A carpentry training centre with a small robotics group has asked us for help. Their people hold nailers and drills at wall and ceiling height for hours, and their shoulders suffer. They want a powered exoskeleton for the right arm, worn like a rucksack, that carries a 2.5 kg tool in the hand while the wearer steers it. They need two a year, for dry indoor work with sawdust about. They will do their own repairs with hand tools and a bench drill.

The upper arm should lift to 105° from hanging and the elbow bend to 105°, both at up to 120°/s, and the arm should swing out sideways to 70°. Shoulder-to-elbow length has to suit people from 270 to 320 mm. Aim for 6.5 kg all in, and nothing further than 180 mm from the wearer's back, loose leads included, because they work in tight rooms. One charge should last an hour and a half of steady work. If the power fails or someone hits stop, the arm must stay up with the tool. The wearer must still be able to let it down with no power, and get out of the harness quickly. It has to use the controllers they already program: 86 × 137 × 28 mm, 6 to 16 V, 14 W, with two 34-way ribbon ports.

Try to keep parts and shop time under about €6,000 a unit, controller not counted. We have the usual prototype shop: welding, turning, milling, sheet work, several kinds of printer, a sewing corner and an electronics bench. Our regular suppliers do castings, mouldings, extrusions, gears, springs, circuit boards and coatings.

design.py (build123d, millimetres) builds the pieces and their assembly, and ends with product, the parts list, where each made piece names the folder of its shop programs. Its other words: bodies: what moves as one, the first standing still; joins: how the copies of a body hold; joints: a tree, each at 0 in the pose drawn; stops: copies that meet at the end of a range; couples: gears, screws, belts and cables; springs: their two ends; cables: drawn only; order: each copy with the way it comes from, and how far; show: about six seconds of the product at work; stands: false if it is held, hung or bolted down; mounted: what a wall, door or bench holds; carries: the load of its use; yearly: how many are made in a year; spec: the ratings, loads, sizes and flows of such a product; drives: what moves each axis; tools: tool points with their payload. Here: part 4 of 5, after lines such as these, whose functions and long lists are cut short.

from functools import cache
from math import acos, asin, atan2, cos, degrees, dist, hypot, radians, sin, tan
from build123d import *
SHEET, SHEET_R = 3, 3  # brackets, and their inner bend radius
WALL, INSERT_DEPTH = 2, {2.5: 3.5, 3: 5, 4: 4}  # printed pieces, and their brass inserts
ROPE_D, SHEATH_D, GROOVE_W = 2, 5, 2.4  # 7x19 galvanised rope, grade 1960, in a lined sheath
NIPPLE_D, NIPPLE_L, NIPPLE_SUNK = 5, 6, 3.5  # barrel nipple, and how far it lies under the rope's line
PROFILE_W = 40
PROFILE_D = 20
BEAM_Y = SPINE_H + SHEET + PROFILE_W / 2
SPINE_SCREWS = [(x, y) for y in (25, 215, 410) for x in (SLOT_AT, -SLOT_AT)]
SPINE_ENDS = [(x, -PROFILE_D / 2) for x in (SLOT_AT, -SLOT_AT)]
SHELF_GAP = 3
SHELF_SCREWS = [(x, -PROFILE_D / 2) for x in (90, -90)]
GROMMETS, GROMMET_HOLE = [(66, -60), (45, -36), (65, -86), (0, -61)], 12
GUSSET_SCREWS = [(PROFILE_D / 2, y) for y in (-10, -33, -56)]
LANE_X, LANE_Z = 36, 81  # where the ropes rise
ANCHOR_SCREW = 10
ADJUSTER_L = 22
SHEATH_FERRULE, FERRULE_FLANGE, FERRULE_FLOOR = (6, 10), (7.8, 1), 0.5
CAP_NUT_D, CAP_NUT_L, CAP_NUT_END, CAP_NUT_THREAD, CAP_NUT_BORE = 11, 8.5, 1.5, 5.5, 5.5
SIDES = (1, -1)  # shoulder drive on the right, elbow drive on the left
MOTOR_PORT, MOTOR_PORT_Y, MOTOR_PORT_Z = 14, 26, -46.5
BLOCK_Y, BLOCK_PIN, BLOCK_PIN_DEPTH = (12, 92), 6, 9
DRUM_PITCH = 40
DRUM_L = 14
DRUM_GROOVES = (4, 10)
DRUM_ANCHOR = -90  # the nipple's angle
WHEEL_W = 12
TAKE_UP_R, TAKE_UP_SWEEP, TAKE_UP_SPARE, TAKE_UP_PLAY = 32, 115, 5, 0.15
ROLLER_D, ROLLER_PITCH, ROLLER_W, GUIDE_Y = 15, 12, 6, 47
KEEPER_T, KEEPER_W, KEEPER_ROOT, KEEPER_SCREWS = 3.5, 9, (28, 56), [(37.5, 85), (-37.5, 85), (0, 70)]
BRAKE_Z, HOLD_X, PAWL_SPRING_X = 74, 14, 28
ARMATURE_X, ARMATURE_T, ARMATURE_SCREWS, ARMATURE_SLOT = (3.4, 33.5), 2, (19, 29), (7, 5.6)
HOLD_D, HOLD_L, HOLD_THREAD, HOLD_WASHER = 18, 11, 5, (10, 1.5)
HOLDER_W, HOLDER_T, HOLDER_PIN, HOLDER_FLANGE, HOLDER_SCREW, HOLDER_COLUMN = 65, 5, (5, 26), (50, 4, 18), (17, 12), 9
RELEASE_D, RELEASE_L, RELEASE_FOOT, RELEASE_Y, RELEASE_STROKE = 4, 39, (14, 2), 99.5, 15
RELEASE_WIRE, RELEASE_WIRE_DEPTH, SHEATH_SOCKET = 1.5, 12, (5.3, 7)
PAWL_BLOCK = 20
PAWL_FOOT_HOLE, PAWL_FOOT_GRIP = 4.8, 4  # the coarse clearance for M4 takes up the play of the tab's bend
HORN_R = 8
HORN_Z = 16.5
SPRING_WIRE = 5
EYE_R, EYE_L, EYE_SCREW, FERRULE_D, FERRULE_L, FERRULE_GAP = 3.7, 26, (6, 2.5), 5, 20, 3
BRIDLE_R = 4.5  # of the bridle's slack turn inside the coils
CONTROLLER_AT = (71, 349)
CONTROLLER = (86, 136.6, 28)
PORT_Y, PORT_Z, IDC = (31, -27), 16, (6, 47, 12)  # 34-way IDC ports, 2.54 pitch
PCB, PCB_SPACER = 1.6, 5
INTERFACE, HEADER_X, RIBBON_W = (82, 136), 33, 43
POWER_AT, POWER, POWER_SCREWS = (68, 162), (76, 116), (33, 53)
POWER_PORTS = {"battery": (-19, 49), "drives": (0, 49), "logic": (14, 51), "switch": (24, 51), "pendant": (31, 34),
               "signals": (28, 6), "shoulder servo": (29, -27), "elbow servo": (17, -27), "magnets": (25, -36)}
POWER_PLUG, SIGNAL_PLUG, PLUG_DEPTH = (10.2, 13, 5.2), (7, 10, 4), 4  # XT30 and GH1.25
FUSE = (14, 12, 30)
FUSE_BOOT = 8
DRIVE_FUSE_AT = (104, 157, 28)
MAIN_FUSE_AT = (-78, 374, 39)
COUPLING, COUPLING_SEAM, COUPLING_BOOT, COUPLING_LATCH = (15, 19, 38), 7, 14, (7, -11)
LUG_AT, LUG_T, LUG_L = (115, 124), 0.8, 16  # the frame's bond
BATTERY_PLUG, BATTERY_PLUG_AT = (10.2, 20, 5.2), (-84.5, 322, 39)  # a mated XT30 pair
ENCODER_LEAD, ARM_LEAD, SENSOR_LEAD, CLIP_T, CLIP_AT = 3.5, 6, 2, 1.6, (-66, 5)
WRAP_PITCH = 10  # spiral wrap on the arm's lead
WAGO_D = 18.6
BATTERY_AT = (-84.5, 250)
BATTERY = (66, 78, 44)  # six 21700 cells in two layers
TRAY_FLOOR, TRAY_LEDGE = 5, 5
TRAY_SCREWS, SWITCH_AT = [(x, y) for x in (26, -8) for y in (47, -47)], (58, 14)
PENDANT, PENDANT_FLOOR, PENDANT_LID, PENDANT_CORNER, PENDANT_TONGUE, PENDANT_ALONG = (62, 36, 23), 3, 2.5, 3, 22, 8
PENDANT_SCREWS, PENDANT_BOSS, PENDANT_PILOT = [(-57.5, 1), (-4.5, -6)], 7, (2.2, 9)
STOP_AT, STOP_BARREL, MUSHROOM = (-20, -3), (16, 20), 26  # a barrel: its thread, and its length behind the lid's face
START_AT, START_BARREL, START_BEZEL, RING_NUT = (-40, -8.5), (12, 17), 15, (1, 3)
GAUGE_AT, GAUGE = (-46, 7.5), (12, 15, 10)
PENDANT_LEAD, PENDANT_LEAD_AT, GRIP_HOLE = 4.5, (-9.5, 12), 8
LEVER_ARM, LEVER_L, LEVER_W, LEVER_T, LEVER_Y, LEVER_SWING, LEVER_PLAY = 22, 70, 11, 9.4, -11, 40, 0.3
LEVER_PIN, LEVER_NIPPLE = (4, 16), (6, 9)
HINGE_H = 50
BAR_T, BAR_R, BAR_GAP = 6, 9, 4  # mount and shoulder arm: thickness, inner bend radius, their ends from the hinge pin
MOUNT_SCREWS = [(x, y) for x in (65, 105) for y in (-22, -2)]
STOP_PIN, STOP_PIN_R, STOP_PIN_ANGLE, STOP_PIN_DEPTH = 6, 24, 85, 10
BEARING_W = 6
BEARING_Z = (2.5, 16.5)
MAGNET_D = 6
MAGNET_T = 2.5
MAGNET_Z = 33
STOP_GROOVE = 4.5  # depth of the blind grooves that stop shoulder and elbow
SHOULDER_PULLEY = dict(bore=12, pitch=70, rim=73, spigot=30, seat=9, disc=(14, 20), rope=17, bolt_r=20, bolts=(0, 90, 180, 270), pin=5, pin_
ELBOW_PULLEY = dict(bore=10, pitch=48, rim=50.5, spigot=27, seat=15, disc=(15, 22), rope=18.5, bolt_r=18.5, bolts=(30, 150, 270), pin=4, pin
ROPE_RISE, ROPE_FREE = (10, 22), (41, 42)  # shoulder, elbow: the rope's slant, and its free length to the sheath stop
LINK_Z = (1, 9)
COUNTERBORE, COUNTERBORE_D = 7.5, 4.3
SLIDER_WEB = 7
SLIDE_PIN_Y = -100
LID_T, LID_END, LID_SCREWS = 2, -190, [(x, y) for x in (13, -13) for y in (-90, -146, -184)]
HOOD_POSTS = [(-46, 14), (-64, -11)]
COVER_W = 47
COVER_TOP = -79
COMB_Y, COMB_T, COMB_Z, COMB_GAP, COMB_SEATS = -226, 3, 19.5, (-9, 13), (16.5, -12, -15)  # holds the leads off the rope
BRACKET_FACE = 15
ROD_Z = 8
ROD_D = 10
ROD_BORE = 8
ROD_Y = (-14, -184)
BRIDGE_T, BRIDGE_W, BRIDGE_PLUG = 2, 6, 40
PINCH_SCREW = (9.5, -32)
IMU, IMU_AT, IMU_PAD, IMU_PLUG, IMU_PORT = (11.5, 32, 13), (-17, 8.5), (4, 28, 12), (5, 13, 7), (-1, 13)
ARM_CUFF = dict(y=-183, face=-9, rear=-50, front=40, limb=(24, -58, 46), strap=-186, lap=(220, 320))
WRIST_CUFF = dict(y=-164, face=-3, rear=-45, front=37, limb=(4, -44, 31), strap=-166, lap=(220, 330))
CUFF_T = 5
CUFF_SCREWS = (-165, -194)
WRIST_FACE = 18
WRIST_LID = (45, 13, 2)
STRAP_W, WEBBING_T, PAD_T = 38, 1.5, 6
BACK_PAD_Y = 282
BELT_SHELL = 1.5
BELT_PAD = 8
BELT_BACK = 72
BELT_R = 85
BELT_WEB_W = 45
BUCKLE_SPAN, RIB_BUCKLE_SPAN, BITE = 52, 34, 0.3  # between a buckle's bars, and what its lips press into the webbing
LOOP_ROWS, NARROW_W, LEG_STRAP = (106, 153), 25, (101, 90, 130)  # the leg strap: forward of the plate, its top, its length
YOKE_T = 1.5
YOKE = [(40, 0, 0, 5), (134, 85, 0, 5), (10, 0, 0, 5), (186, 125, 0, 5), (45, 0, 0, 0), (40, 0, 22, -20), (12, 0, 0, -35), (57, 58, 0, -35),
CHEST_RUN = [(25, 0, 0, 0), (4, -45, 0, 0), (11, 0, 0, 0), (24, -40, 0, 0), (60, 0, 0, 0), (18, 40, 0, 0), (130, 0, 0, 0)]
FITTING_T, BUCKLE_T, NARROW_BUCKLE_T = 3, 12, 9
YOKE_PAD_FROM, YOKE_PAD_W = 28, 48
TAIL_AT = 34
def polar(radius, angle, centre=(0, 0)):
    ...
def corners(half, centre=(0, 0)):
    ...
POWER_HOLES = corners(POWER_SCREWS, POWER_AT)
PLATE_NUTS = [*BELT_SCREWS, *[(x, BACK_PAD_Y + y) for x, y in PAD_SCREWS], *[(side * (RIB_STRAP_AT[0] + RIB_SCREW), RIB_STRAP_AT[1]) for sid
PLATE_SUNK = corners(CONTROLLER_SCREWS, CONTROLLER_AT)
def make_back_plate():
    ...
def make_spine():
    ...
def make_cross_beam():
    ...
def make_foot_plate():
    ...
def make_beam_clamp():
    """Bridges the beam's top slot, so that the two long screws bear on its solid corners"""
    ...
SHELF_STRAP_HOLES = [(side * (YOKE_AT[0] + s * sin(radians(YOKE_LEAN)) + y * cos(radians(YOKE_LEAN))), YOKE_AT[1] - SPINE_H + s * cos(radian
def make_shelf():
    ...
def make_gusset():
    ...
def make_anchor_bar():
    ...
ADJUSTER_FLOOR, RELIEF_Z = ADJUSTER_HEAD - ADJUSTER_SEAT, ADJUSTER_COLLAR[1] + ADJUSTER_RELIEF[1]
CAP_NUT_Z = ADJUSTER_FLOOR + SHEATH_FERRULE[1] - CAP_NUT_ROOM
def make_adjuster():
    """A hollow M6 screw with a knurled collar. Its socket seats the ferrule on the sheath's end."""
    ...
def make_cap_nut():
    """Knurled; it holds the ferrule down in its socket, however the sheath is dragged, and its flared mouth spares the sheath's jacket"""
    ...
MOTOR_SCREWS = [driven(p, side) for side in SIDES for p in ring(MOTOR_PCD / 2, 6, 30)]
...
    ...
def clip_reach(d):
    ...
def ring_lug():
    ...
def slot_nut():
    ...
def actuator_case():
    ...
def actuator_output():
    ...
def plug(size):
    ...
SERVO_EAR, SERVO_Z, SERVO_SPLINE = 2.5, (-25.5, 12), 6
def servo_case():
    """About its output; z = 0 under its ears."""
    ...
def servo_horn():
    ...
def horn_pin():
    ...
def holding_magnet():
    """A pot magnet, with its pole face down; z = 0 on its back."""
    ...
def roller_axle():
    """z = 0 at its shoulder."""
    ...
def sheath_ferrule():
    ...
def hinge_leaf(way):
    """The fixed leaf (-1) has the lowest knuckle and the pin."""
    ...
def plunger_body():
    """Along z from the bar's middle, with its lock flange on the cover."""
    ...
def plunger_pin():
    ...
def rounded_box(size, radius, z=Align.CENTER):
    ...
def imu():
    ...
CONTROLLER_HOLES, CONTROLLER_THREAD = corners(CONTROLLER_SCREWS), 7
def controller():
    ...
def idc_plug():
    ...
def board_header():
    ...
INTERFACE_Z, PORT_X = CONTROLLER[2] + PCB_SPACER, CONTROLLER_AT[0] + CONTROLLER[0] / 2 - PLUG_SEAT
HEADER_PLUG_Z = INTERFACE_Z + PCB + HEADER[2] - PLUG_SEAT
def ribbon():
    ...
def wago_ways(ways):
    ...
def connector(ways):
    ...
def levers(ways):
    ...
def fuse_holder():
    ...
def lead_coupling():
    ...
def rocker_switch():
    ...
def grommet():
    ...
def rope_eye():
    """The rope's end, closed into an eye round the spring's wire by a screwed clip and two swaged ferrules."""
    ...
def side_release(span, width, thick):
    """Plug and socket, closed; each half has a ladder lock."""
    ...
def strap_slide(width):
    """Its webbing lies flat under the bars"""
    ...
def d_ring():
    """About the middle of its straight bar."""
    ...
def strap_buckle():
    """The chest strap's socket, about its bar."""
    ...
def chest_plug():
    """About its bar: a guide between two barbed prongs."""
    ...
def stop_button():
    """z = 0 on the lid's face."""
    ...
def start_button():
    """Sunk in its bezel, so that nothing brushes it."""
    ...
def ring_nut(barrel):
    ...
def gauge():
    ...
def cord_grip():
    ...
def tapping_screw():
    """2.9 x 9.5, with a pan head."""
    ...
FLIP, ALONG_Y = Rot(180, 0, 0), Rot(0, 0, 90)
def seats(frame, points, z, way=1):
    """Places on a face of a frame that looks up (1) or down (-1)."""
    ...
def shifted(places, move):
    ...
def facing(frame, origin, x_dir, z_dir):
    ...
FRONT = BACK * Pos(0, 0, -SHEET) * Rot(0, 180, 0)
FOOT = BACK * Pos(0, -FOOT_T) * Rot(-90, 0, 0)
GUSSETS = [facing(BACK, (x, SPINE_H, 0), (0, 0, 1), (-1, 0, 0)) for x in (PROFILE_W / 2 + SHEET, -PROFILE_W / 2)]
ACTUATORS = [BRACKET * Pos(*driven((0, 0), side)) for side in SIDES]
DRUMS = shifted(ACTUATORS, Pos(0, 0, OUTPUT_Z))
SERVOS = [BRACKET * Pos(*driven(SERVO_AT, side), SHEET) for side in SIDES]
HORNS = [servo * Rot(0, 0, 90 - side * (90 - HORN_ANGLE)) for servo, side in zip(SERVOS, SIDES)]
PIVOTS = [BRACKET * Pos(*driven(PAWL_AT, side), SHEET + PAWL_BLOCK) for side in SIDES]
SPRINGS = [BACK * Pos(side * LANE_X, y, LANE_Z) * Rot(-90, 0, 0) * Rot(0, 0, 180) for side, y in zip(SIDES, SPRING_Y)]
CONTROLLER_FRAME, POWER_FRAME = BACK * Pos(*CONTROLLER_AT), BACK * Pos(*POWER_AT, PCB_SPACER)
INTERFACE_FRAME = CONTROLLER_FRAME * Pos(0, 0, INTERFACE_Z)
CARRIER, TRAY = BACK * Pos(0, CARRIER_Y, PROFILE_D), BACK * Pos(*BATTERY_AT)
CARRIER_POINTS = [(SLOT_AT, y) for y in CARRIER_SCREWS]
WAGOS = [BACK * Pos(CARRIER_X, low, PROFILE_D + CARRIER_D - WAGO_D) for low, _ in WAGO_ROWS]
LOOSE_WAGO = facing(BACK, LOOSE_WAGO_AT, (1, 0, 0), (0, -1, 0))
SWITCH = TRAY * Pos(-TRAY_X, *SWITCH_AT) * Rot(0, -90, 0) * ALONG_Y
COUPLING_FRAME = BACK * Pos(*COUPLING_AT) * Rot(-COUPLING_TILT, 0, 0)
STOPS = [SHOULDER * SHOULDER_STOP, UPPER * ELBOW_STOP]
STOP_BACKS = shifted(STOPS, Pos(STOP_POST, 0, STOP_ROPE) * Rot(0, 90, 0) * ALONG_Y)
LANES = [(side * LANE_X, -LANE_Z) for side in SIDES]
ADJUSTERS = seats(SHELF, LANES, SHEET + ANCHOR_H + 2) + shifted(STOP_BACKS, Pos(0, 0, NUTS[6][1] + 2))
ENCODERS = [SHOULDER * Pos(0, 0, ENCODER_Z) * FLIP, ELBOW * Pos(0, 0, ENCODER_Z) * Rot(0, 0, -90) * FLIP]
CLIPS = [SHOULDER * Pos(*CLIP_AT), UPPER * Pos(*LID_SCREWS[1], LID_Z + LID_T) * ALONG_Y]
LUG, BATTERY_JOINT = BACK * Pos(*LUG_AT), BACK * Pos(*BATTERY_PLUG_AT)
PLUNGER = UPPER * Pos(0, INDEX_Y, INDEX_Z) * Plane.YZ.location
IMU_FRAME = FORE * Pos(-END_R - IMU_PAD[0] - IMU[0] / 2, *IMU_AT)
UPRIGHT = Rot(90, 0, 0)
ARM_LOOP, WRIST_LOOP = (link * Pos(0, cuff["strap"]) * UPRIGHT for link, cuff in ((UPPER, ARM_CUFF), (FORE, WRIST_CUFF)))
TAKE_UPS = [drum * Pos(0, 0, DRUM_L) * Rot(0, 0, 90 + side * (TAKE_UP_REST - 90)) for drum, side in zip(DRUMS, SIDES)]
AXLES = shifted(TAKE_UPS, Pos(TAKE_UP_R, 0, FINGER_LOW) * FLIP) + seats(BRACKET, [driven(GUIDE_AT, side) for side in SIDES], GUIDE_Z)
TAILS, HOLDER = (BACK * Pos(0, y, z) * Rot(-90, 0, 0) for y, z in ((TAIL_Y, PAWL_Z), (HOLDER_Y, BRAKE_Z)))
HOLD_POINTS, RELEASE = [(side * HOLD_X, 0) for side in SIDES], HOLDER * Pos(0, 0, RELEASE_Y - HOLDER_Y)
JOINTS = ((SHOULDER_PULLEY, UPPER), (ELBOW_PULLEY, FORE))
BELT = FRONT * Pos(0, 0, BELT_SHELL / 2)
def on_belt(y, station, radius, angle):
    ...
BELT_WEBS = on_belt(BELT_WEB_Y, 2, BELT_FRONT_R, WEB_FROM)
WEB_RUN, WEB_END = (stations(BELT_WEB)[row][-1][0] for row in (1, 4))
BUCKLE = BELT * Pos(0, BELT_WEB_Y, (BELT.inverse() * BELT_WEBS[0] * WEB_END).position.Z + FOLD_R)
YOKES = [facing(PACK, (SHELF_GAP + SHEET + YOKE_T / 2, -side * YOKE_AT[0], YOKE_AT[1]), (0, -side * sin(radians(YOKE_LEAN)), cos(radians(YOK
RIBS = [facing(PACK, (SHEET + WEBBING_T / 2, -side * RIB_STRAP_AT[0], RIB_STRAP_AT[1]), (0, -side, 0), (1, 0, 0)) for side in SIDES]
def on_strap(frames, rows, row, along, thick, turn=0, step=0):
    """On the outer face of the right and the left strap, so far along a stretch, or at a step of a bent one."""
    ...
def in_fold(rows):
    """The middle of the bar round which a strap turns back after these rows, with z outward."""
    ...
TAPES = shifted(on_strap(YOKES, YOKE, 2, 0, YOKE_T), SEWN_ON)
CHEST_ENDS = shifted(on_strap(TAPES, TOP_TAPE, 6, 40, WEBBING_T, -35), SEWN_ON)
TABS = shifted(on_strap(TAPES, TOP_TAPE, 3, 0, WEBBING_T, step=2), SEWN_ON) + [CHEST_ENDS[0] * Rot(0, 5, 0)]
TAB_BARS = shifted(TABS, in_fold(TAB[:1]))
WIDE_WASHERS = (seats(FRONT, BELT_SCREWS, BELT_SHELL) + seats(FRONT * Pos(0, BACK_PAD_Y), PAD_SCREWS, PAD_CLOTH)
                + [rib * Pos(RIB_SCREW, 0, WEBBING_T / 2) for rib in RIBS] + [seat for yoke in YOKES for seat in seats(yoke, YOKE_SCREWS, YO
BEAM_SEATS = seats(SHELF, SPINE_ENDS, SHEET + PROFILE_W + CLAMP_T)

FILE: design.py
WASHER_SEATS = BEAM_SEATS + seats(BRACKET, BLOCK_SCREWS, SHEET) + seats(MOUNT, MOUNT_SCREWS, BAR_T) + shifted(PIVOTS, Pos(0, 0, BUSH_L))
ON_WASHER = Pos(0, 0, 1)
PENDANT_FRAME = on_strap(TAPES, TOP_TAPE, 2, PENDANT_ALONG, WEBBING_T)[1]
PANEL = PENDANT_FRAME * Pos(0, 0, PENDANT[2] + PENDANT_LID)
LEVER = PENDANT_FRAME * Pos(*LEVER_AT, WIRE_AT[1]) * Rot(0, 0, LEVER_SWING)
CORD_GRIP = PENDANT_FRAME * Pos(-PENDANT[0], *PENDANT_LEAD_AT) * Rot(0, -90, 0)

PLACES = {
    "Gusset": GUSSETS,
    "Adjuster": ADJUSTERS,
    "Cap nut": shifted(ADJUSTERS, Pos(0, 0, CAP_NUT_Z)),
    "Sheath ferrule": shifted(ADJUSTERS, Pos(0, 0, ADJUSTER_FLOOR)),
    "Drum": DRUMS,
    "Lock wheel": shifted(DRUMS, Pos(0, 0, DRUM_L)),
    "Pawl": [pivot * Pos(0, 0, 1 + WHEEL_W * (1 - side) / 2) * Rot(0, 90 - 90 * side, 0) for pivot, side in zip(PIVOTS, SIDES)],
    "Pawl bush": PIVOTS,
    "Armature": [TAILS * Pos(0, 0, ARMATURE_T * (1 - side) / 2) * Rot(0, 90 - 90 * side, 0) for side in SIDES],
    "Pawl spring": seats(HOLDER, [(side * PAWL_SPRING_X, 0) for side in SIDES], -PAWL_SPRING_L),
    "Holding magnet": seats(HOLDER, HOLD_POINTS, -HOLD_WASHER[1]),
    "Rubber washer": seats(HOLDER, HOLD_POINTS, -HOLD_WASHER[1]),
    "Take-up arm": TAKE_UPS,
    "Take-up spring": [drum * Pos(0, 0, DRUM_L + (FINGER_TOP + TAKE_UP_TOP) / 2) * Rot(0, 90 - 90 * side, 0) for drum, side in zip(DRUMS, SIDES)],
    "Rope roller": shifted(AXLES, Pos(0, 0, TAKE_UP_PLAY + ROLLER_W / 2)),
    "Roller axle": AXLES,
    "Roller insert": AXLES,
    "Pendant screw": seats(PANEL, PENDANT_SCREWS, 0),
    "Spring": SPRINGS,
    "Encoder board": ENCODERS,
    "Magnet cap": [UPPER, FORE],
    "Sheath stop": STOPS,
    "Cuff pad": [link * Pos(-4, cuff["y"], cuff["face"] - CUFF_T - PAD_T) for link, cuff in ((UPPER, ARM_CUFF), (FORE, WRIST_CUFF))],
    "Loop row": [place for y in LOOP_ROWS for place in on_belt(y, 0, BELT_R, LOOP_FROM)],
    "Belt webbing": BELT_WEBS,
    "Leg strap": [facing(PACK, (LEG_STRAP[0], -side * (BELT_BACK + BELT_R + WEB_OUT), LEG_STRAP[1]), (0, 0, -1), (0, side, 0)) for side in SIDES],
    "Actuator case": ACTUATORS,
    "Actuator output": ACTUATORS,
    "Power plug": shifted(ACTUATORS, Pos(-MOTOR_PORT, MOTOR_PORT_Y - PLUG_DEPTH, MOTOR_PORT_Z)),
    "Signal plug": shifted(ACTUATORS, Pos(MOTOR_PORT, MOTOR_PORT_Y - PLUG_DEPTH, MOTOR_PORT_Z)),
    "Servo case": SERVOS,
    "Servo horn": HORNS,
    "Horn pin": shifted(HORNS, Pos(HORN_R, 0, HORN_Z)),
    "Rope eye": [spring * end * ALONG_Y * Pos(0, 0, SPRING_END + EYE_R - (ROPE_D + SPRING_WIRE) / 2 - 0.05) for spring in SPRINGS for end in (Location(), FLIP)],
    "Nipple": shifted(DRUMS, Pos(*DRUM_NIPPLE, DRUM_POCKET - NIPPLE_L)) + [link * Pos(*nipple(pulley), pulley["rope"] - NIPPLE_L / 2) for pulley, link in JOINTS],
    "Grommet": seats(SHELF, GROMMETS, 0),
    "Ribbon plug": [BACK * Pos(PORT_X, CONTROLLER_AT[1] + PORT_Y[0], PORT_Z) * Rot(0, 90, 0), CONTROLLER_FRAME * Pos(HEADER_X, PORT_Y[0], HEADER_PLUG_Z)],
    "Board spacer": seats(CONTROLLER_FRAME, CONTROLLER_HOLES, CONTROLLER[2]) + seats(BACK, POWER_HOLES, 0),
    "Supply connector": WAGOS[1:],
    "Supply levers": WAGOS[1:],
    "Drive connector": [WAGOS[0], LOOSE_WAGO],
    "Drive levers": [WAGOS[0], LOOSE_WAGO],
    "Fuse holder": [BACK * Pos(*at) * Rot(-90, 0, 0) for at in (MAIN_FUSE_AT, DRIVE_FUSE_AT)],
    "Shoulder inner ring": [SHOULDER * Pos(0, 0, z) for z in BEARING_Z],
    "Shoulder outer ring": [SHOULDER * Pos(0, 0, z) for z in BEARING_Z],
    "Elbow inner ring": [ELBOW * Pos(0, 0, z) for z in BEARING_Z],
    "Elbow outer ring": [ELBOW * Pos(0, 0, z) for z in BEARING_Z],
    "Magnet": [link * Pos(0, 0, MAGNET_Z - MAGNET_T) for link in (UPPER, FORE)],
    "Rod": [FORE * Pos(x, ROD_Y[0], z) * UPRIGHT for x, z in RODS],
    "Keeper band": shifted(on_strap(YOKES, YOKE, 4, YOKE[4][0] - 2, YOKE_T, 90), UPRIGHT),
    "Ring tab": TABS,
    "Strap slide": on_strap(YOKES, YOKE, 3, 0, YOKE_T, step=3),
    "Belt slide": shifted(BELT_WEBS, WEB_RUN * Pos(TAIL_AT - STRAP_W / 2 - 11.5, 0, WEBBING_T / 2 - LAP) * FLIP),
    "D-ring": TAB_BARS[:2],
    "Rib buckle": on_strap(TAPES, TOP_TAPE, -4, RIB_BUCKLE_SPAN / 2, 2 * FOLD_R),
    "Spine nut": shifted(seats(BACK, SPINE_SCREWS, 0, -1) + seats(BACK, BLOCK_SCREWS, PROFILE_D) + seats(CARRIER, CARRIER_POINTS, 0)
                         + seats(GUSSETS[0], GUSSET_SCREWS, SHEET, -1) + seats(GUSSETS[1], GUSSET_SCREWS, 0), ALONG_Y),
    "Beam nut": seats(SHELF, SHELF_SCREWS, SHEET, -1) + seats(MOUNT, MOUNT_SCREWS, 0),
    "Plate nut": seats(BACK, PLATE_NUTS, 0),
    "Shelf nut": seats(SHELF * Plane.XZ.location, SHELF_STRAP_HOLES, -SHELF_GAP),
    "Jam nut": seats(SHELF, LANES, 0, -1) + STOP_BACKS,
    "Washer": WASHER_SEATS,
    "Wide washer": WIDE_WASHERS,
    "Encoder insert": [seat for board in ENCODERS for seat in seats(board, ENCODER_HOLES, 0)],
    "Cover insert": seats(SHOULDER, HOOD_POSTS, 0, -1),

    "Cuff insert": seats(FORE, SET_SCREWS, WRIST_FACE),
    "Block dowel": seats(BACK, BLOCK_PINS_AT, PROFILE_D + BLOCK_PIN_DEPTH, -1),
}
# screws: standard, and the faces that their heads bear on
SCREWS = {
    "Plate screw": ("ISO7380 M5x8", seats(BACK, SPINE_SCREWS, -SHEET, -1)),
    "Foot screw": ("ISO10642 M5x16", seats(FOOT, SPINE_ENDS, 0, -1)),
    "Gusset screw": ("ISO7380 M5x8", seats(GUSSETS[0], GUSSET_SCREWS, 0, -1) + seats(GUSSETS[1], GUSSET_SCREWS, SHEET)),
    "Beam screw": ("ISO4762 M5x65", shifted(WASHER_SEATS[:2], ON_WASHER)),
    "Shelf screw": ("ISO7380 M5x8", seats(SHELF, SHELF_SCREWS, 0, -1)),
    "Anchor screw": ("ISO4762 M4x10", seats(SHELF, [(side * ANCHOR_SCREW, -LANE_Z) for side in SIDES], 0, -1)),
    "Drive screw": ("ISO4762 M5x50", shifted(WASHER_SEATS[2:6], ON_WASHER)),
    "Actuator screw": ("ISO4762 M4x8", seats(BRACKET, [p for p in MOTOR_SCREWS if p not in PAWL_FOOT_SCREWS], SHEET)),
    "Pawl foot screw": ("ISO4762 M4x12", seats(BRACKET, PAWL_FOOT_SCREWS, SHEET + PAWL_FOOT_GRIP)),  # class 12.9, tightened to 3 Nm
    "Drum screw": ("ISO7380 M4x35", [seat for drum in DRUMS for seat in seats(drum, DRUM_BOLTS, DRUM_L + WHEEL_W)]),
    "Block screw": ("ISO7380 M4x10", seats(BRACKET * Plane.XZ.location, TAB_SCREWS, SHEET - TAB_TOP)),
    "Pawl screw": ("ISO7380 M5x25", shifted(WASHER_SEATS[10:], ON_WASHER)),
    "Servo screw": ("ISO4762 M3x6", seats(BRACKET, SERVO_SCREWS, SHEET + SERVO_EAR)),
    "Keeper screw": ("ISO7380 M3x6", seats(BRACKET, KEEPER_SCREWS, SHEET + KEEPER_T)),
    "Armature screw": ("ISO7380 M3x6", seats(TAILS, [(side * x, 0) for side in SIDES for x in ARMATURE_SCREWS], ARMATURE_T)),
    "Magnet screw": ("ISO7380 M3x10", seats(HOLDER, HOLD_POINTS, HOLDER_T)),
    "Holder screw": ("ISO7380 M4x8", seats(BRACKET, HOLDER_SCREWS, SHEET + HOLDER_FLANGE[1])),
    "Controller screw": ("ISO10642 M3x8", seats(BACK, PLATE_SUNK, -SHEET, -1)),
    "Interface screw": ("ISO7045 M3x12", seats(INTERFACE_FRAME, CONTROLLER_HOLES, PCB)),
    "Power board screw": ("ISO7045 M3x10", seats(POWER_FRAME, corners(POWER_SCREWS), PCB)),
    "Carrier screw": ("ISO7380 M5x8", seats(CARRIER, CARRIER_POINTS, SHEET)),
    "Tray screw": ("ISO7380 M3x8", seats(TRAY, TRAY_SCREWS, TRAY_FLOOR)),
    "Mount screw": ("ISO7380 M5x12", shifted(WASHER_SEATS[6:10], ON_WASHER)),
    "Hinge screw": ("ISO10642 M6x20", [seat for leaf, way in ((FIXED_LEAF, -1), (MOVING_LEAF, 1)) for seat in seats(leaf * Plane.XZ.location, leaf_holes(way), 0)]),
    "Sheath stop screw": ("ISO10642 M4x14", seats(SHOULDER, SHOULDER_STOP_HOLES, -BAR_T, -1) + seats(UPPER, ELBOW_STOP_HOLES, -SLIDER_WEB, -1)),
    "Shoulder pulley screw": ("ISO4762 M4x12", seats(UPPER, bolts(SHOULDER_PULLEY), LINK_Z[0] + COUNTERBORE_D, -1)),
    "Elbow pulley screw": ("ISO4762 M4x12", seats(FORE, bolts(ELBOW_PULLEY), LINK_Z[0] + BRACKET_COUNTERBORE, -1)),
    "Encoder screw": ("ISO7045 M2.5x5", [seat for board in ENCODERS for seat in seats(board, ENCODER_HOLES, PCB)]),
    "Shoulder cover screw": ("ISO10642 M3x12", seats(SHOULDER, HOOD_POSTS, -BAR_T, -1)),
    "Lid screw": ("ISO7380 M3x6", seats(UPPER, LID_SCREWS[:1] + LID_SCREWS[2:], LID_Z + LID_T)),
    "Lid clip screw": ("ISO7380 M3x8", [CLIPS[1] * Pos(0, 0, CLIP_T)]),
    "Clip screw": ("ISO7380 M3x6", [CLIPS[0] * Pos(0, 0, CLIP_T)]),
    "Lug screw": ("ISO7045 M3x4", [LUG * Pos(0, 0, LUG_T)]),
    "Arm cover screw": ("ISO7045 M4x8", [seat for side in SIDES for seat in seats(UPPER * Plane.YZ.location, SIDE_SCREWS, side * COVER_W / 2, side)]),
    "Cuff screw": ("ISO10642 M4x14", seats(UPPER, [(0, y) for y in CUFF_SCREWS], ARM_CUFF["face"] - CUFF_T, -1)),
    "Pinch screw": ("ISO7045 M4x12", seats(FORE, [PINCH_SCREW], BRACKET_FACE)),
    "Set screw": ("ISO4026 M4x5", seats(FORE, SET_SCREWS, WRIST_FACE)),
    "Belt screw": ("ISO7380 M4x8", shifted(WIDE_WASHERS[:4], ON_WASHER)),
    "Pad screw": ("ISO7380 M4x8", shifted(WIDE_WASHERS[4:8], ON_WASHER)),
    "Rib strap screw": ("ISO7380 M4x8", shifted(WIDE_WASHERS[8:10], ON_WASHER)),
    "Shoulder strap screw": ("ISO7380 M4x8", shifted(WIDE_WASHERS[10:], ON_WASHER)),
}
PLACES |= {name: places for name, (_, places) in SCREWS.items()}
DOWELS, DOWEL_Z = {"Shoulder dowel": (5, 20), "Elbow dowel": (4, 24), "Slide pin": (4, 10), "Swivel pin": (STOP_PIN, 16), "Block dowel": (BLOCK_PIN, 14), "Lever pin": LEVER_PIN}, 0.5 - STOP_GROOVE

if __name__ == "__main__":
    assembly = Compound(children=[
        BACK * Pos(0, 0, -SHEET) * make_back_plate(),  # Back plate-1
        BACK * Pos(0, 0, PROFILE_D / 2) * Rot(-90, 0, 0) * make_spine(),  # Spine-1
        facing(BACK, (0, BEAM_Y, PROFILE_D / 2), (0, 1, 0), (1, 0, 0)) * make_cross_beam(),  # Cross beam-1
        FOOT * make_foot_plate(),  # Foot plate-1
        SHELF * Pos(0, 0, SHEET + PROFILE_W) * make_beam_clamp(),  # Beam clamp-1
        SHELF * make_shelf(),  # Shelf-1
        *[place * make_gusset() for place in PLACES["Gusset"]],  # Gusset
        SHELF * Pos(0, -LANE_Z, SHEET) * make_anchor_bar(),  # Anchor bar-1
        *[place * make_adjuster() for place in PLACES["Adjuster"]],  # Adjuster
        *[place * make_cap_nut() for place in PLACES["Cap nut"]],  # Cap nut
        BRACKET * make_drive_bracket(),  # Drive bracket-1
        BACK * Pos(0, 0, PROFILE_D) * make_drive_block(),  # Drive block-1
        *[place * make_drum() for place in PLACES["Drum"]],  # Drum
        *[place * make_lock_wheel() for place in PLACES["Lock wheel"]],  # Lock wheel
        *[place * make_pawl() for place in PLACES["Pawl"]],  # Pawl
        *[place * make_pawl_bush() for place in PLACES["Pawl bush"]],  # Pawl bush
        PIVOTS[0] * Pos(0, 0, -PAWL_BLOCK) * make_pawl_block(),  # Pawl block-1
        PIVOTS[1] * Pos(0, 0, -PAWL_BLOCK) * make_left_pawl_block(),  # Left pawl block-1
        *[place * make_pawl_spring() for place in PLACES["Pawl spring"]],  # Pawl spring
        *[place * make_armature() for place in PLACES["Armature"]],  # Armature
        HOLDER * make_magnet_holder(),  # Magnet holder-1
        RELEASE * make_release_rod(),  # Release rod-1
        RELEASE * Pos(0, 0, RELEASE_FOOT[1]) * make_release_spring(),  # Release spring-1
        BRACKET * make_rope_keeper(),  # Rope keeper-1
        *[place * make_take_up_arm() for place in PLACES["Take-up arm"]],  # Take-up arm
        *[place * make_take_up_spring() for place in PLACES["Take-up spring"]],  # Take-up spring
        *[place * make_rope_roller() for place in PLACES["Rope roller"]],  # Rope roller
        *[place * make_spring() for place in PLACES["Spring"]],  # Spring
        INTERFACE_FRAME * make_interface_board(),  # Interface board-1
        POWER_FRAME * make_power_board(),  # Power board-1
        *[place * make_encoder_board() for place in PLACES["Encoder board"]],  # Encoder board
        CARRIER * make_connector_carrier(),  # Connector carrier-1
        TRAY * make_battery_tray(),  # Battery tray-1
        TRAY * make_battery_lid(),  # Battery lid-1
        TRAY * UPRIGHT * make_battery_strap(),  # Battery strap-1
        PENDANT_FRAME * make_pendant_case(),  # Pendant case-1
        PANEL * Pos(0, 0, -PENDANT_LID) * make_pendant_lid(),  # Pendant lid-1
        LEVER * make_release_lever(),  # Release lever-1
        MOUNT * make_shoulder_mount(),  # Shoulder mount-1
        SHOULDER * make_shoulder_arm(),  # Shoulder arm-1
        FIXED_LEAF * make_swivel_stop(),  # Swivel stop-1
        MOVING_LEAF * make_swivel_dog(),  # Swivel dog-1
        SHOULDER * make_shoulder_shaft(),  # Shoulder shaft-1
        SHOULDER * make_shoulder_foot_spacer(),  # Shoulder foot spacer-1
        SHOULDER * Pos(0, 0, BEARING_Z[0] + BEARING_W) * make_shoulder_spacer(),  # Shoulder spacer-1
        UPPER * make_shoulder_pulley(),  # Shoulder pulley-1
        ELBOW * make_elbow_shaft(),  # Elbow shaft-1
        ELBOW * make_elbow_foot_spacer(),  # Elbow foot spacer-1
        ELBOW * Pos(0, 0, BEARING_Z[0] + BEARING_W) * make_elbow_spacer(),  # Elbow spacer-1
        FORE * make_elbow_pulley(),  # Elbow pulley-1
        *[place * make_magnet_cap() for place in PLACES["Magnet cap"]],  # Magnet cap
        *[place * make_sheath_stop() for place in PLACES["Sheath stop"]],  # Sheath stop
        UPPER * make_upper_arm_bar(),  # Upper arm bar-1
        UPPER * make_slider(),  # Slider-1
        UPPER * Pos(0, 0, LID_Z) * make_slide_lid(),  # Slide lid-1
        SHOULDER * make_shoulder_cover(),  # Shoulder cover-1
        UPPER * make_upper_arm_cover(),  # Upper arm cover-1
        FORE * make_elbow_bracket(),  # Elbow bracket-1
        UPPER * make_arm_cuff(),  # Arm cuff-1
        FORE * make_wrist_cuff(),  # Wrist cuff-1
        FORE * Pos(0, WRIST_END + WRIST_LID[2], ROD_Z) * UPRIGHT * make_cuff_lid(),  # Cuff lid-1
        FORE * Pos(0, ROD_Y[1] - BRIDGE_T, ROD_Z) * Rot(-90, 0, 0) * make_rod_bridge(),  # Rod bridge-1
        ARM_LOOP * make_arm_strap(),  # Arm strap-1
        WRIST_LOOP * make_wrist_strap(),  # Wrist strap-1
        *[place * make_cuff_pad() for place in PLACES["Cuff pad"]],  # Cuff pad
        FRONT * Pos(0, BACK_PAD_Y) * make_back_pad(),  # Back pad-1
        FRONT * Pos(0, BACK_PAD_Y) * make_pad_cover(),  # Pad cover-1
        BELT * make_belt_shell(),  # Belt shell-1
        BELT * Pos(0, 0, (BELT_SHELL + BELT_PAD) / 2) * make_belt_pad(),  # Belt pad-1
        *[place * make_loop_row() for place in PLACES["Loop row"]],  # Loop row
        *[place * make_belt_webbing() for place in PLACES["Belt webbing"]],  # Belt webbing
        BELT_WEBS[0] * WEB_RUN * Pos(TAIL_AT, -BELT_WEB_W / 2, -WEBBING_T - LAP) * ALONG_Y * make_belt_tail(),  # Belt tail-1
        *[place * make_leg_strap() for place in PLACES["Leg strap"]],  # Leg strap
        YOKES[0] * make_right_shoulder_strap(),  # Right shoulder strap-1
        YOKES[1] * make_left_shoulder_strap(),  # Left shoulder strap-1
        YOKES[0] * Pos(YOKE_PAD_FROM, 0, YOKE_INSET) * make_right_shoulder_pad(),  # Right shoulder pad-1
        YOKES[1] * Pos(YOKE_PAD_FROM, 0, YOKE_INSET) * make_left_shoulder_pad(),  # Left shoulder pad-1
        RIBS[0] * make_right_rib_strap(),  # Right rib strap-1
        RIBS[1] * make_left_rib_strap(),  # Left rib strap-1
        TAPES[0] * make_right_top_tape(),  # Right top tape-1
        TAPES[1] * make_left_top_tape(),  # Left top tape-1
        CHEST_ENDS[1] * make_chest_strap(),  # Chest strap-1
        *[place * make_ring_tab() for place in PLACES["Ring tab"]],  # Ring tab
        *[place * make_keeper_band() for place in PLACES["Keeper band"]],  # Keeper band
        *[place * actuator_case() for place in PLACES["Actuator case"]],  # Actuator case
        *[place * actuator_output() for place in PLACES["Actuator output"]],  # Actuator output
        *[place * plug(POWER_PLUG) for place in PLACES["Power plug"]],  # Power plug
        *[place * plug(SIGNAL_PLUG) for place in PLACES["Signal plug"]],  # Signal plug
        *[place * servo_case() for place in PLACES["Servo case"]],  # Servo case
        *[place * servo_horn() for place in PLACES["Servo horn"]],  # Servo horn
        *[place * horn_pin() for place in PLACES["Horn pin"]],  # Horn pin
        *[place * holding_magnet() for place in PLACES["Holding magnet"]],  # Holding magnet
        *[place * tube(HOLD_WASHER[0], 3.2, 0, HOLD_WASHER[1]) for place in PLACES["Rubber washer"]],  # Rubber washer
        *[place * roller_axle() for place in PLACES["Roller axle"]],  # Roller axle
        *[place * insert(3, INSERT_DEPTH[3]) for place in PLACES["Roller insert"]],  # Roller insert
        *[place * sheath_ferrule() for place in PLACES["Sheath ferrule"]],  # Sheath ferrule
        *[place * tapping_screw() for place in PLACES["Pendant screw"]],  # Pendant screw
        *[place * rope_eye() for place in PLACES["Rope eye"]],  # Rope eye
        *[place * pin(NIPPLE_D - 0.1, NIPPLE_L) for place in PLACES["Nipple"]],  # Nipple
        *[place * grommet() for place in PLACES["Grommet"]],  # Grommet
        *[place * idc_plug() for place in PLACES["Ribbon plug"]],  # Ribbon plug
        *[place * tube(6, 3.2, 0, PCB_SPACER) for place in PLACES["Board spacer"]],  # Board spacer
        *[place * connector(5) for place in PLACES["Supply connector"]],  # Supply connector
        *[place * levers(5) for place in PLACES["Supply levers"]],  # Supply levers
        *[place * connector(3) for place in PLACES["Drive connector"]],  # Drive connector
        *[place * levers(3) for place in PLACES["Drive levers"]],  # Drive levers
        *[place * fuse_holder() for place in PLACES["Fuse holder"]],  # Fuse holder
        *[place * inner_ring(SHOULDER_PULLEY) for place in PLACES["Shoulder inner ring"]],  # Shoulder inner ring
        *[place * outer_ring(SHOULDER_PULLEY) for place in PLACES["Shoulder outer ring"]],  # Shoulder outer ring
        *[place * inner_ring(ELBOW_PULLEY) for place in PLACES["Elbow inner ring"]],  # Elbow inner ring
        *[place * outer_ring(ELBOW_PULLEY) for place in PLACES["Elbow outer ring"]],  # Elbow outer ring
        *[place * pin(MAGNET_D, MAGNET_T, 0.15) for place in PLACES["Magnet"]],  # Magnet
        *[place * tube(ROD_D, ROD_BORE, 0, ROD_Y[0] - ROD_Y[1]) for place in PLACES["Rod"]],  # Rod
        *[place * strap_slide(NARROW_W) for place in PLACES["Strap slide"]],  # Strap slide
        *[place * d_ring() for place in PLACES["D-ring"]],  # D-ring
        *[place * side_release(RIB_BUCKLE_SPAN, NARROW_W, NARROW_BUCKLE_T) for place in PLACES["Rib buckle"]],  # Rib buckle
        *[place * strap_slide(BELT_WEB_W) for place in PLACES["Belt slide"]],  # Belt slide
        *[place * slot_nut() for place in PLACES["Spine nut"]],  # Spine nut
        *[place * slot_nut() for place in PLACES["Beam nut"]],  # Beam nut
        *[place * clinch_nut() for place in PLACES["Plate nut"]],  # Plate nut
        *[place * clinch_nut() for place in PLACES["Shelf nut"]],  # Shelf nut
        *[place * thin_nut(6) for place in PLACES["Jam nut"]],  # Jam nut
        *[place * washer("ISO7089 M5") for place in PLACES["Washer"]],  # Washer
        *[place * washer("ISO7093 M4") for place in PLACES["Wide washer"]],  # Wide washer
        *[place * insert(2.5, INSERT_DEPTH[2.5]) for place in PLACES["Encoder insert"]],  # Encoder insert
        *[place * insert(3, INSERT_DEPTH[3]) for place in PLACES["Cover insert"]],  # Cover insert
        *[place * insert(4, INSERT_DEPTH[4]) for place in PLACES["Cuff insert"]],  # Cuff insert
        FIXED_LEAF * hinge_leaf(-1),  # Fixed leaf-1
        MOVING_LEAF * hinge_leaf(1),  # Moving leaf-1
        PLUNGER * plunger_body(),  # Plunger body-1
        PLUNGER * plunger_pin(),  # Plunger pin-1
        CONTROLLER_FRAME * controller(),  # Controller-1
        INTERFACE_FRAME * Pos(HEADER_X, PORT_Y[0], PCB) * board_header(),  # Board header-1
        BACK * Pos(0, CONTROLLER_AT[1] + PORT_Y[0]) * UPRIGHT * ribbon(),  # Ribbon-1
        BACK * Pos(PORT_X, CONTROLLER_AT[1] + PORT_Y[1], PORT_Z) * Rot(0, 90, 0) * idc_plug(),  # Loom plug-1
        TRAY * Pos(0, 0, TRAY_FLOOR) * rounded_box(BATTERY, 3, Align.MIN),  # Battery-1
        SWITCH * rocker_switch(),  # Main switch-1
        PANEL * Pos(*STOP_AT) * stop_button(),  # Stop button-1
        PANEL * Pos(*STOP_AT, -PENDANT_LID) * FLIP * ring_nut(STOP_BARREL),  # Stop nut-1
        PANEL * Pos(*START_AT) * start_button(),  # Start button-1
        PANEL * Pos(*START_AT, -PENDANT_LID) * FLIP * ring_nut(START_BARREL),  # Start nut-1
        PANEL * Pos(*GAUGE_AT) * gauge(),  # Battery gauge-1
        CORD_GRIP * cord_grip(),  # Cord grip-1
        LEVER * Pos(*LEVER_TIP, -LEVER_NIPPLE[1] / 2) * pin(*LEVER_NIPPLE),  # Lever nipple-1
        PENDANT_FRAME * Pos(*LEVER_AT) * pin(*DOWELS["Lever pin"]),  # Lever pin-1
        COUPLING_FRAME * lead_coupling(),  # Lead coupling-1
        BATTERY_JOINT * rounded_box(BATTERY_PLUG, 1),  # Battery plug-1
        LUG * ring_lug(),  # Ring lug-1
        CLIPS[0] * lead_clip(ENCODER_LEAD),  # Encoder lead clip-1
        CLIPS[1] * lead_clip(ARM_LEAD),  # Arm lead clip-1
        IMU_FRAME * imu(),  # Inertial sensor-1
        IMU_FRAME * Pos(*IMU_PORT) * plug(IMU_PLUG),  # Sensor plug-1
        IMU_FRAME * Pos((IMU[0] + IMU_PAD[0]) / 2, 0) * rounded_box(IMU_PAD, 0.5),  # Sensor pad-1
        ARM_LOOP * cuff_tape(ARM_CUFF),  # Arm tape-1
        WRIST_LOOP * cuff_tape(WRIST_CUFF),  # Wrist tape-1
        BUCKLE * side_release(BUCKLE_SPAN, BELT_WEB_W, BUCKLE_T),  # Belt buckle-1
        TAB_BARS[2] * strap_buckle(),  # Strap buckle-1

        CHEST_ENDS[1] * in_fold(CHEST_RUN) * chest_plug(),  # Chest plug-1
        SHOULDER * Pos(0, 0, BEARING_Z[1] + BEARING_W) * thin_nut(10),  # Shoulder nut-1
        ELBOW * Pos(0, 0, BEARING_Z[1] + BEARING_W) * thin_nut(8),  # Elbow nut-1
        UPPER * Pos(*dowel(SHOULDER_PULLEY), DOWEL_Z) * pin(*DOWELS["Shoulder dowel"]),  # Shoulder dowel-1
        FORE * Pos(*dowel(ELBOW_PULLEY), DOWEL_Z) * pin(*DOWELS["Elbow dowel"]),  # Elbow dowel-1
        *[place * pin(*DOWELS["Block dowel"]) for place in PLACES["Block dowel"]],  # Block dowel
        UPPER * Pos(0, SLIDE_PIN_Y, -SLIDER_WEB) * pin(*DOWELS["Slide pin"]),  # Slide pin-1
        MOVING_LEAF * Pos(*STOP_PIN_AT, HINGE_H / 2 - STOP_PIN_DEPTH) * pin(*DOWELS["Swivel pin"]),  # Swivel pin-1
        *[place * screw(SCREWS["Plate screw"][0]) for place in PLACES["Plate screw"]],  # Plate screw
        *[place * screw(SCREWS["Foot screw"][0]) for place in PLACES["Foot screw"]],  # Foot screw
        *[place * screw(SCREWS["Gusset screw"][0]) for place in PLACES["Gusset screw"]],  # Gusset screw
        *[place * screw(SCREWS["Beam screw"][0]) for place in PLACES["Beam screw"]],  # Beam screw
        *[place * screw(SCREWS["Shelf screw"][0]) for place in PLACES["Shelf screw"]],  # Shelf screw
        *[place * screw(SCREWS["Anchor screw"][0]) for place in PLACES["Anchor screw"]],  # Anchor screw
        *[place * screw(SCREWS["Drive screw"][0]) for place in PLACES["Drive screw"]],  # Drive screw
        *[place * screw(SCREWS["Actuator screw"][0]) for place in PLACES["Actuator screw"]],  # Actuator screw
        *[place * screw(SCREWS["Pawl foot screw"][0]) for place in PLACES["Pawl foot screw"]],  # Pawl foot screw
        *[place * screw(SCREWS["Drum screw"][0]) for place in PLACES["Drum screw"]],  # Drum screw
        *[place * screw(SCREWS["Block screw"][0]) for place in PLACES["Block screw"]],  # Block screw
        *[place * screw(SCREWS["Pawl screw"][0]) for place in PLACES["Pawl screw"]],  # Pawl screw
        *[place * screw(SCREWS["Servo screw"][0]) for place in PLACES["Servo screw"]],  # Servo screw
        *[place * screw(SCREWS["Keeper screw"][0]) for place in PLACES["Keeper screw"]],  # Keeper screw
        *[place * screw(SCREWS["Armature screw"][0]) for place in PLACES["Armature screw"]],  # Armature screw
        *[place * screw(SCREWS["Magnet screw"][0]) for place in PLACES["Magnet screw"]],  # Magnet screw
        *[place * screw(SCREWS["Holder screw"][0]) for place in PLACES["Holder screw"]],  # Holder screw
        *[place * screw(SCREWS["Controller screw"][0]) for place in PLACES["Controller screw"]],  # Controller screw
        *[place * screw(SCREWS["Interface screw"][0]) for place in PLACES["Interface screw"]],  # Interface screw
        *[place * screw(SCREWS["Power board screw"][0]) for place in PLACES["Power board screw"]],  # Power board screw
        *[place * screw(SCREWS["Carrier screw"][0]) for place in PLACES["Carrier screw"]],  # Carrier screw
        *[place * screw(SCREWS["Tray screw"][0]) for place in PLACES["Tray screw"]],  # Tray screw
        *[place * screw(SCREWS["Mount screw"][0]) for place in PLACES["Mount screw"]],  # Mount screw
        *[place * screw(SCREWS["Hinge screw"][0]) for place in PLACES["Hinge screw"]],  # Hinge screw
        *[place * screw(SCREWS["Sheath stop screw"][0]) for place in PLACES["Sheath stop screw"]],  # Sheath stop screw
        *[place * screw(SCREWS["Shoulder pulley screw"][0]) for place in PLACES["Shoulder pulley screw"]],  # Shoulder pulley screw
        *[place * screw(SCREWS["Elbow pulley screw"][0]) for place in PLACES["Elbow pulley screw"]],  # Elbow pulley screw
        *[place * screw(SCREWS["Encoder screw"][0]) for place in PLACES["Encoder screw"]],  # Encoder screw
        *[place * screw(SCREWS["Shoulder cover screw"][0]) for place in PLACES["Shoulder cover screw"]],  # Shoulder cover screw
        *[place * screw(SCREWS["Lid screw"][0]) for place in PLACES["Lid screw"]],  # Lid screw
        *[place * screw(SCREWS["Lid clip screw"][0]) for place in PLACES["Lid clip screw"]],  # Lid clip screw
        *[place * screw(SCREWS["Clip screw"][0]) for place in PLACES["Clip screw"]],  # Clip screw
        *[place * screw(SCREWS["Lug screw"][0]) for place in PLACES["Lug screw"]],  # Lug screw
        *[place * screw(SCREWS["Arm cover screw"][0]) for place in PLACES["Arm cover screw"]],  # Arm cover screw
        *[place * screw(SCREWS["Cuff screw"][0]) for place in PLACES["Cuff screw"]],  # Cuff screw
        *[place * screw(SCREWS["Pinch screw"][0]) for place in PLACES["Pinch screw"]],  # Pinch screw
        *[place * screw(SCREWS["Set screw"][0]) for place in PLACES["Set screw"]],  # Set screw
        *[place * screw(SCREWS["Belt screw"][0]) for place in PLACES["Belt screw"]],  # Belt screw
        *[place * screw(SCREWS["Pad screw"][0]) for place in PLACES["Pad screw"]],  # Pad screw
        *[place * screw(SCREWS["Rib strap screw"][0]) for place in PLACES["Rib strap screw"]],  # Rib strap screw
        *[place * screw(SCREWS["Shoulder strap screw"][0]) for place in PLACES["Shoulder strap screw"]],  # Shoulder strap screw
    ])

# ================================================================ ropes and leads
def point(frame, *xyz):
    return [round(c, 2) for c in (frame * Pos(*xyz)).position]


def direction(frame, *xyz):
    return [round(c, 4) for c in ((frame * Pos(*xyz)).position - frame.position).normalized()]


def via(body, frame, *points):
    """Points that a lead passes; a second triple is its direction there."""
    return [(body, point(frame, *p[:3]), direction(frame, *p[3:]) if p[3:] else None) for p in points]


def pack(*points):
    return via("frame", BACK, *points)


def lead(d, finish, *runs):
    stops = [stop for run in runs for stop in run]
    legs = [(Vector(b[1]) - Vector(a[1])).normalized() for a, b in zip(stops, stops[1:])]
    ways = [(before + after).normalized() for before, after in zip(legs[:1] + legs, legs + legs[-1:])]
    return {"d": d, "finish": finish, "through": [[body, at, way or [round(c, 4) for c in smooth]] for (body, at, way), smooth in zip(stops, ways)]}


def wrap(radius, z, start, end):
    """A rope in its groove, from one angle to another."""
    count, way = int(abs(end - start) // 45) + 1, 1 if end > start else -1
    return [(*polar(radius, a), z, *polar(way, a + 90), 0) for a in (start + (end - start) * k / count for k in range(count + 1))]


def anchor(pitch, z, angle, way):
    """A rope's end in its nipple."""
    return (*polar(pitch / 2 - NIPPLE_SUNK, angle), z, *polar(way, angle + 90), 0)


def pulley_turns(pulley, start):
    return [*wrap(pulley["pitch"] / 2, pulley["rope"], start, pulley["nipple"] + 45), anchor(pulley["pitch"], pulley["rope"], pulley["nipple"], -1)]


def wrap_seam(cable, start, end, finish):
    """The gap between the turns of a lead's spiral wrap, from one of its points to another on the same body."""
    stops = cable["through"][start:end + 1]
    path = Edge.make_spline([Vector(at) for _, at, _ in stops], [Vector(way) for *_, way in stops])
    count = round(4 * path.length / WRAP_PITCH)
    places = [path.location_at(k / count, frame_method=FrameMethod.CORRECTED) for k in range(count + 1)]
    return lead(1.4, finish, *[via(stops[0][0], place, (*polar(cable["d"] / 2 - 0.3, 90 * k), 0)) for k, place in enumerate(places)])


UP, DOWN, REAR, FORWARD, RIGHT, LEFT = (0, 1, 0), (0, -1, 0), (0, 0, 1), (0, 0, -1), (1, 0, 0), (-1, 0, 0)
AXES, ROPE, BLACK = ("shoulder", "elbow"), "zinc steel", "black plastic"
EYE_END, SHEATH_END, CAP_END = EYE_L + FERRULE_L, ADJUSTER_FLOOR + FERRULE_FLOOR, CAP_NUT_Z + CAP_NUT_L
SHEATHS = [
    via("frame", ADJUSTERS[0], (0, 0, SHEATH_END, 0, 0, 1), (0, 0, CAP_END, 0, 0, 1)) + pack((41, 508, 93), (62, 535, 113), (95, 541, 119), (135, 532, 103), (168, 520, 64))
    + via("shoulder arm", ADJUSTERS[2], (0, 0, CAP_END + 7, 0, 0, -1), (0, 0, SHEATH_END, 0, 0, -1)),
    via("frame", ADJUSTERS[1], (0, 0, SHEATH_END, 0, 0, 1), (0, 0, CAP_END, 0, 0, 1)) + pack((-48, 522, 77), (-55, 562, 85), (-26, 589, 101), (28, 581, 104), (100, 553, 97), (160, 531, 62))
    + via("shoulder arm", SHOULDER, (-84, 5, 9), (-64, -1.5, 6), (-44, -13, 5), (-28, -37, 6))
    + via("slider", UPPER, (-13, COVER_TOP, 16, *DOWN), (-13, -160, 16, *DOWN)) + via("slider", ADJUSTERS[3], (0, 0, CAP_END + 2, 0, 0, -1), (0, 0, SHEATH_END, 0, 0, -1))]
ROPE_ENDS = [
    via("shoulder arm", ADJUSTERS[2], (0, 0, -ADJUSTER_L, 0, 0, -1)) + via("shoulder arm", SHOULDER, wrap(SHOULDER_PULLEY["pitch"] / 2, SHOULDER_PULLEY["rope"], 90 + ROPE_RISE[0], 0)[0])
    + via("upper arm", UPPER, *pulley_turns(SHOULDER_PULLEY, 75)),
    via("slider", ADJUSTERS[3], (0, 0, -ADJUSTER_L, 0, 0, -1)) + via("slider", ELBOW, wrap(ELBOW_PULLEY["pitch"] / 2, ELBOW_PULLEY["rope"], ROPE_RISE[1], 0)[0])
    + via("forearm", FORE, *pulley_turns(ELBOW_PULLEY, -50))]
# Each spring's bridle is a second rope, swaged in with both eyes. It lies inside the coils with 12 mm of slack, and carries the arm if the spring breaks
BRIDLE = [(-BRIDLE_R - 1.5, 0, -SPRING_END), *[(*polar(-BRIDLE_R, 45 * k), SPRING_HALF * (k / 4 - 1)) for k in range(9)], (-BRIDLE_R - 1.5, 0, SPRING_END)]
# At the least, 400 degrees of rope lie on a drum and 160 on a pulley.
ropes = []
for k, (axis, side) in enumerate(zip(AXES, SIDES)):
    upper, lower = PLACES["Rope eye"][2 * k:2 * k + 2]
    turns = [anchor(DRUM_PITCH, DRUM_GROOVES[0], DRUM_ANCHOR, -side), *wrap(DRUM_PITCH / 2, DRUM_GROOVES[0], DRUM_ANCHOR - side * 55, DRUM_ANCHOR - side * 320),
             *wrap(DRUM_PITCH / 2, DRUM_GROOVES[1], DRUM_ANCHOR - side * 400, -90 - side * 450)]
    ropes += [lead(ROPE_D, ROPE, via(f"{axis} drum", DRUMS[k], *turns[:-1]), via("frame", DRUMS[k], turns[-1]), via(f"{axis} spring", lower, (0, 0, EYE_END, 0, 0, -1))),
              lead(ROPE_D, ROPE, via(f"{axis} spring", upper, (0, 0, EYE_END, 0, 0, 1)), via("frame", ADJUSTERS[k], (0, 0, -ADJUSTER_L, 0, 0, 1)), SHEATHS[k], ROPE_ENDS[k]),
              lead(SHEATH_D, BLACK, SHEATHS[k]),
              lead(ROPE_D, ROPE, via(f"{axis} spring", lower, (0, 0, EYE_L, 0, 0, -1)), via(f"{axis} spring", SPRINGS[k], *BRIDLE), via(f"{axis} spring", upper, (0, 0, EYE_L, 0, 0, 1)))]
# The release: a wire in a sheath that is glued in its two sockets, from the pendant over the left shoulder and down the pack's middle
RELEASE_RUN = (via("frame", PENDANT_FRAME, (-PENDANT_FLOOR, *WIRE_AT, *LEFT), (-PENDANT[0] - 5, *WIRE_AT, *LEFT)) + pack((-89, 569, -178), (-84, 589, -110), (-80, 571, -25), (-58, 540, 20), (-24, 514, 50))
               + via("frame", SHELF, (*GROMMETS[3], 12, *FORWARD), (*GROMMETS[3], -6, *FORWARD)) + pack((0, 330, BRAKE_Z, *DOWN))
               + via("frame", HOLDER, (0, 0, HOLDER_SEAT + SHEATH_SOCKET[1], *FORWARD), (0, 0, HOLDER_SEAT, *FORWARD)))
ropes += [lead(SHEATH_D, BLACK, RELEASE_RUN),
          lead(RELEASE_WIRE, ROPE, via("release lever", LEVER, (*LEVER_TIP, 0)), RELEASE_RUN, via("release rod", RELEASE, (0, 0, RELEASE_L - RELEASE_WIRE_DEPTH, *FORWARD)))]


def wago(frame, way, leaving):
    return via("frame", frame, (*wago_ways(5)[way], WAGO_D, 0, 0, leaving))


def terminal(name, pole, leaving):
    """A pole of a screw terminal at the top of the power board."""
    x, y = POWER_PORTS[name]
    pitch, front, high = (5.08, 5.3, 5) if name in ("battery", "drives") else (3.5, 3.5, 3)
    return via("frame", POWER_FRAME, (x + pitch * (0.5 - pole), y + front, PCB + high, 0, leaving, 0))


def header(name, x, leaving):
    """A wire in an upright plug of the power board."""
    return via("frame", POWER_FRAME, (POWER_PORTS[name][0] + x, POWER_PORTS[name][1], PCB + 7, 0, 0, leaving))


def fuse(k, end, leaving):
    return via("frame", PLACES["Fuse holder"][k], (0, 0, end * (FUSE[2] / 2 + FUSE_BOOT), 0, 0, end * leaving))


def actuator_plug(name, k, x):
    top = (POWER_PLUG if name == "Power plug" else SIGNAL_PLUG)[1]
    return via("frame", PLACES[name][k], (x, top, 0, *DOWN))


def battery_plug(x, end):
    return via("frame", BATTERY_JOINT, (x, end * BATTERY_PLUG[1] / 2, 0, *UP))


def through_clip(body, k, d, way):
    return via(body, CLIPS[k], *[(way * x, clip_reach(d), (d + CLIP_T) / 2 + 0.1, way, 0, 0) for x in (-5, 5)])


def through_comb(k, way):
    return via("slider", UPPER, *[(COMB_SEATS[k], COMB_Y - COMB_T / 2 + way[1] * y, COMB_Z, *way) for y in (-2, 2)])


def switch_tab(x, leaving):
    return via("frame", SWITCH, (x, 0, -17.1, 0, 0, -leaving))


RED, WHITE, BLUE, GREEN, ORANGE = (f"{colour} plastic" for colour in ("#d3202c", "white", "#2f6fc0", "#35b56a", "#f08a1e"))
BATTERY_TOP, JACK_Y = BATTERY_AT[1] + BATTERY[1] / 2, CONTROLLER_AT[1] - CONTROLLER[1] / 2
supply = [
    lead(3, RED, pack((BATTERY_AT[0] + 2.5, BATTERY_TOP, BATTERY_PLUG_AT[2], *UP)), battery_plug(2.5, -1)),
    lead(3, BLACK, pack((BATTERY_AT[0] - 2.5, BATTERY_TOP, BATTERY_PLUG_AT[2], *UP)), battery_plug(-2.5, -1)),
    lead(3, RED, battery_plug(2.5, 1), fuse(0, -1, -1)),
    lead(3, RED, fuse(0, 1, 1), pack((-66, 410, 41), (-48, 393, 44), (-36, 335, 50), (-22, 286, 53), (0, 250, 59), (17, 229, 62)), wago(WAGOS[1], 4, -1)),
    lead(3, BLACK, battery_plug(-2.5, 1), pack((-85, 344, 48), (-72, 337, 58), (-44, 310, 59), (0, 274, 60), (17, 261, 62)), wago(WAGOS[2], 4, -1)),
    *[lead(1.8, RED, switch_tab(x, 1), pack((-70, 308 + x, 16), (-30, 294 + x, 27), (0, 273 + x / 2, 28), (32, 271 + x / 2, 24), (66 + x / 2, 256, 22), (88 + x / 2, 226, 24)), header("switch", x / 2.4, -1)) for x in (3, -3)],
    lead(3, RED, wago(WAGOS[1], 1, 1), pack((38, 209, 62), (45, 221, 52), (46, 230, 26)), terminal("battery", 1, -1)),
    lead(3, BLACK, wago(WAGOS[2], 0, 1), pack((38, 234, 62), (50, 238, 46), (52, 233, 20)), terminal("battery", 0, -1)),
    lead(3.5, RED, terminal("drives", 0, 1), pack((73, 230, 19), (84, 226, 33), (100, 204, 31)), fuse(1, 1, -1)),
    lead(3.5, RED, fuse(1, -1, 1), pack((106, 122, 38, *REAR)), wago(LOOSE_WAGO, 0, -1)),
    lead(3, RED, wago(LOOSE_WAGO, 1, 1), pack((100, 114, 52), (80, 108, 38), (52, 106, 17)), actuator_plug("Power plug", 0, 2.5)),
    lead(3, RED, wago(LOOSE_WAGO, 2, 1), pack((98, 111, 57), (76, 104, 53), (50, 106, 49), (0, 106, 42), (-52, 107, 20)), actuator_plug("Power plug", 1, 2.5)),
    lead(3, BLACK, terminal("drives", 1, 1), pack((63, 228, 24), (57, 215, 48), (42, 195, 61)), wago(WAGOS[0], 2, -1)),
    lead(3, BLACK, wago(WAGOS[0], 1, 1), pack((19, 184, 60, *LEFT), (10, 183, 51, *FORWARD), (16, 162, 33), (30, 125, 29), (39.5, 106, 16)), actuator_plug("Power plug", 0, -2.5)),
    lead(3, BLACK, wago(WAGOS[0], 0, 1), pack((18, 178, 61), (2, 179, 48), (-20, 165, 31), (-55, 125, 20)), actuator_plug("Power plug", 1, -2.5)),
    lead(1.8, RED, terminal("logic", 0, 1), pack((82, 227, 15), (80, 221, 30), (79, 221, 48), (82, 236, 57), (84, 250, 50), (86, 256, 33), (89, 262, 16), (90, JACK_Y, 13, *UP))),
    lead(1.8, WHITE, terminal("logic", 1, 1), pack((78, 230, 15), (66, 238, 48), (72, 256, 38), (84, 265, 15), (86, JACK_Y, 13, *UP))),
    lead(2.5, GREEN, wago(WAGOS[2], 3, 1), pack((36, 251, 60, *RIGHT), (48, 255, 52), (62, 252, 51), (76, 240, 48), (92, 231, 35), (106, 222, 20), (112, 205, 9), (112, 170, 4)), via("frame", LUG, (0, LUG_L, 2.3, *DOWN))),
]
HANK = [(46, 402, 52), (49, 424, 57, *UP), (38, 435, 62, *LEFT), (27, 423, 66, *DOWN), (30, 392, 66), (42, 380, 63), (54, 392, 58)]  # the encoder lead's spare length
PENDANT_RUN = (via("frame", CORD_GRIP, (0, 0, -WALL - 2, *REAR), (0, 0, 10, *REAR)) + pack((-70, 571, -175), (-70, 590, -110), (-72, 569, -25), (-71, 525, 28), (-64, 536, 70), (-42, 541, 104))
               + pack((-14, 525, 128), (6, 494, 136), (20, 465, 124), (38, 458, 112), (52, 470, 111), (61, 481, 101), (66, 471, 88)) + via("frame", SHELF, (*GROMMETS[2], 0, 0, 0, -1))
               + pack((65, 420, 76), (70, 368, 63), (86, 320, 69), (98, 295, 77)) + via("frame", COUPLING_FRAME, (0, 0, COUPLING[2] / 2 + COUPLING_BOOT, 0, 0, -1)))
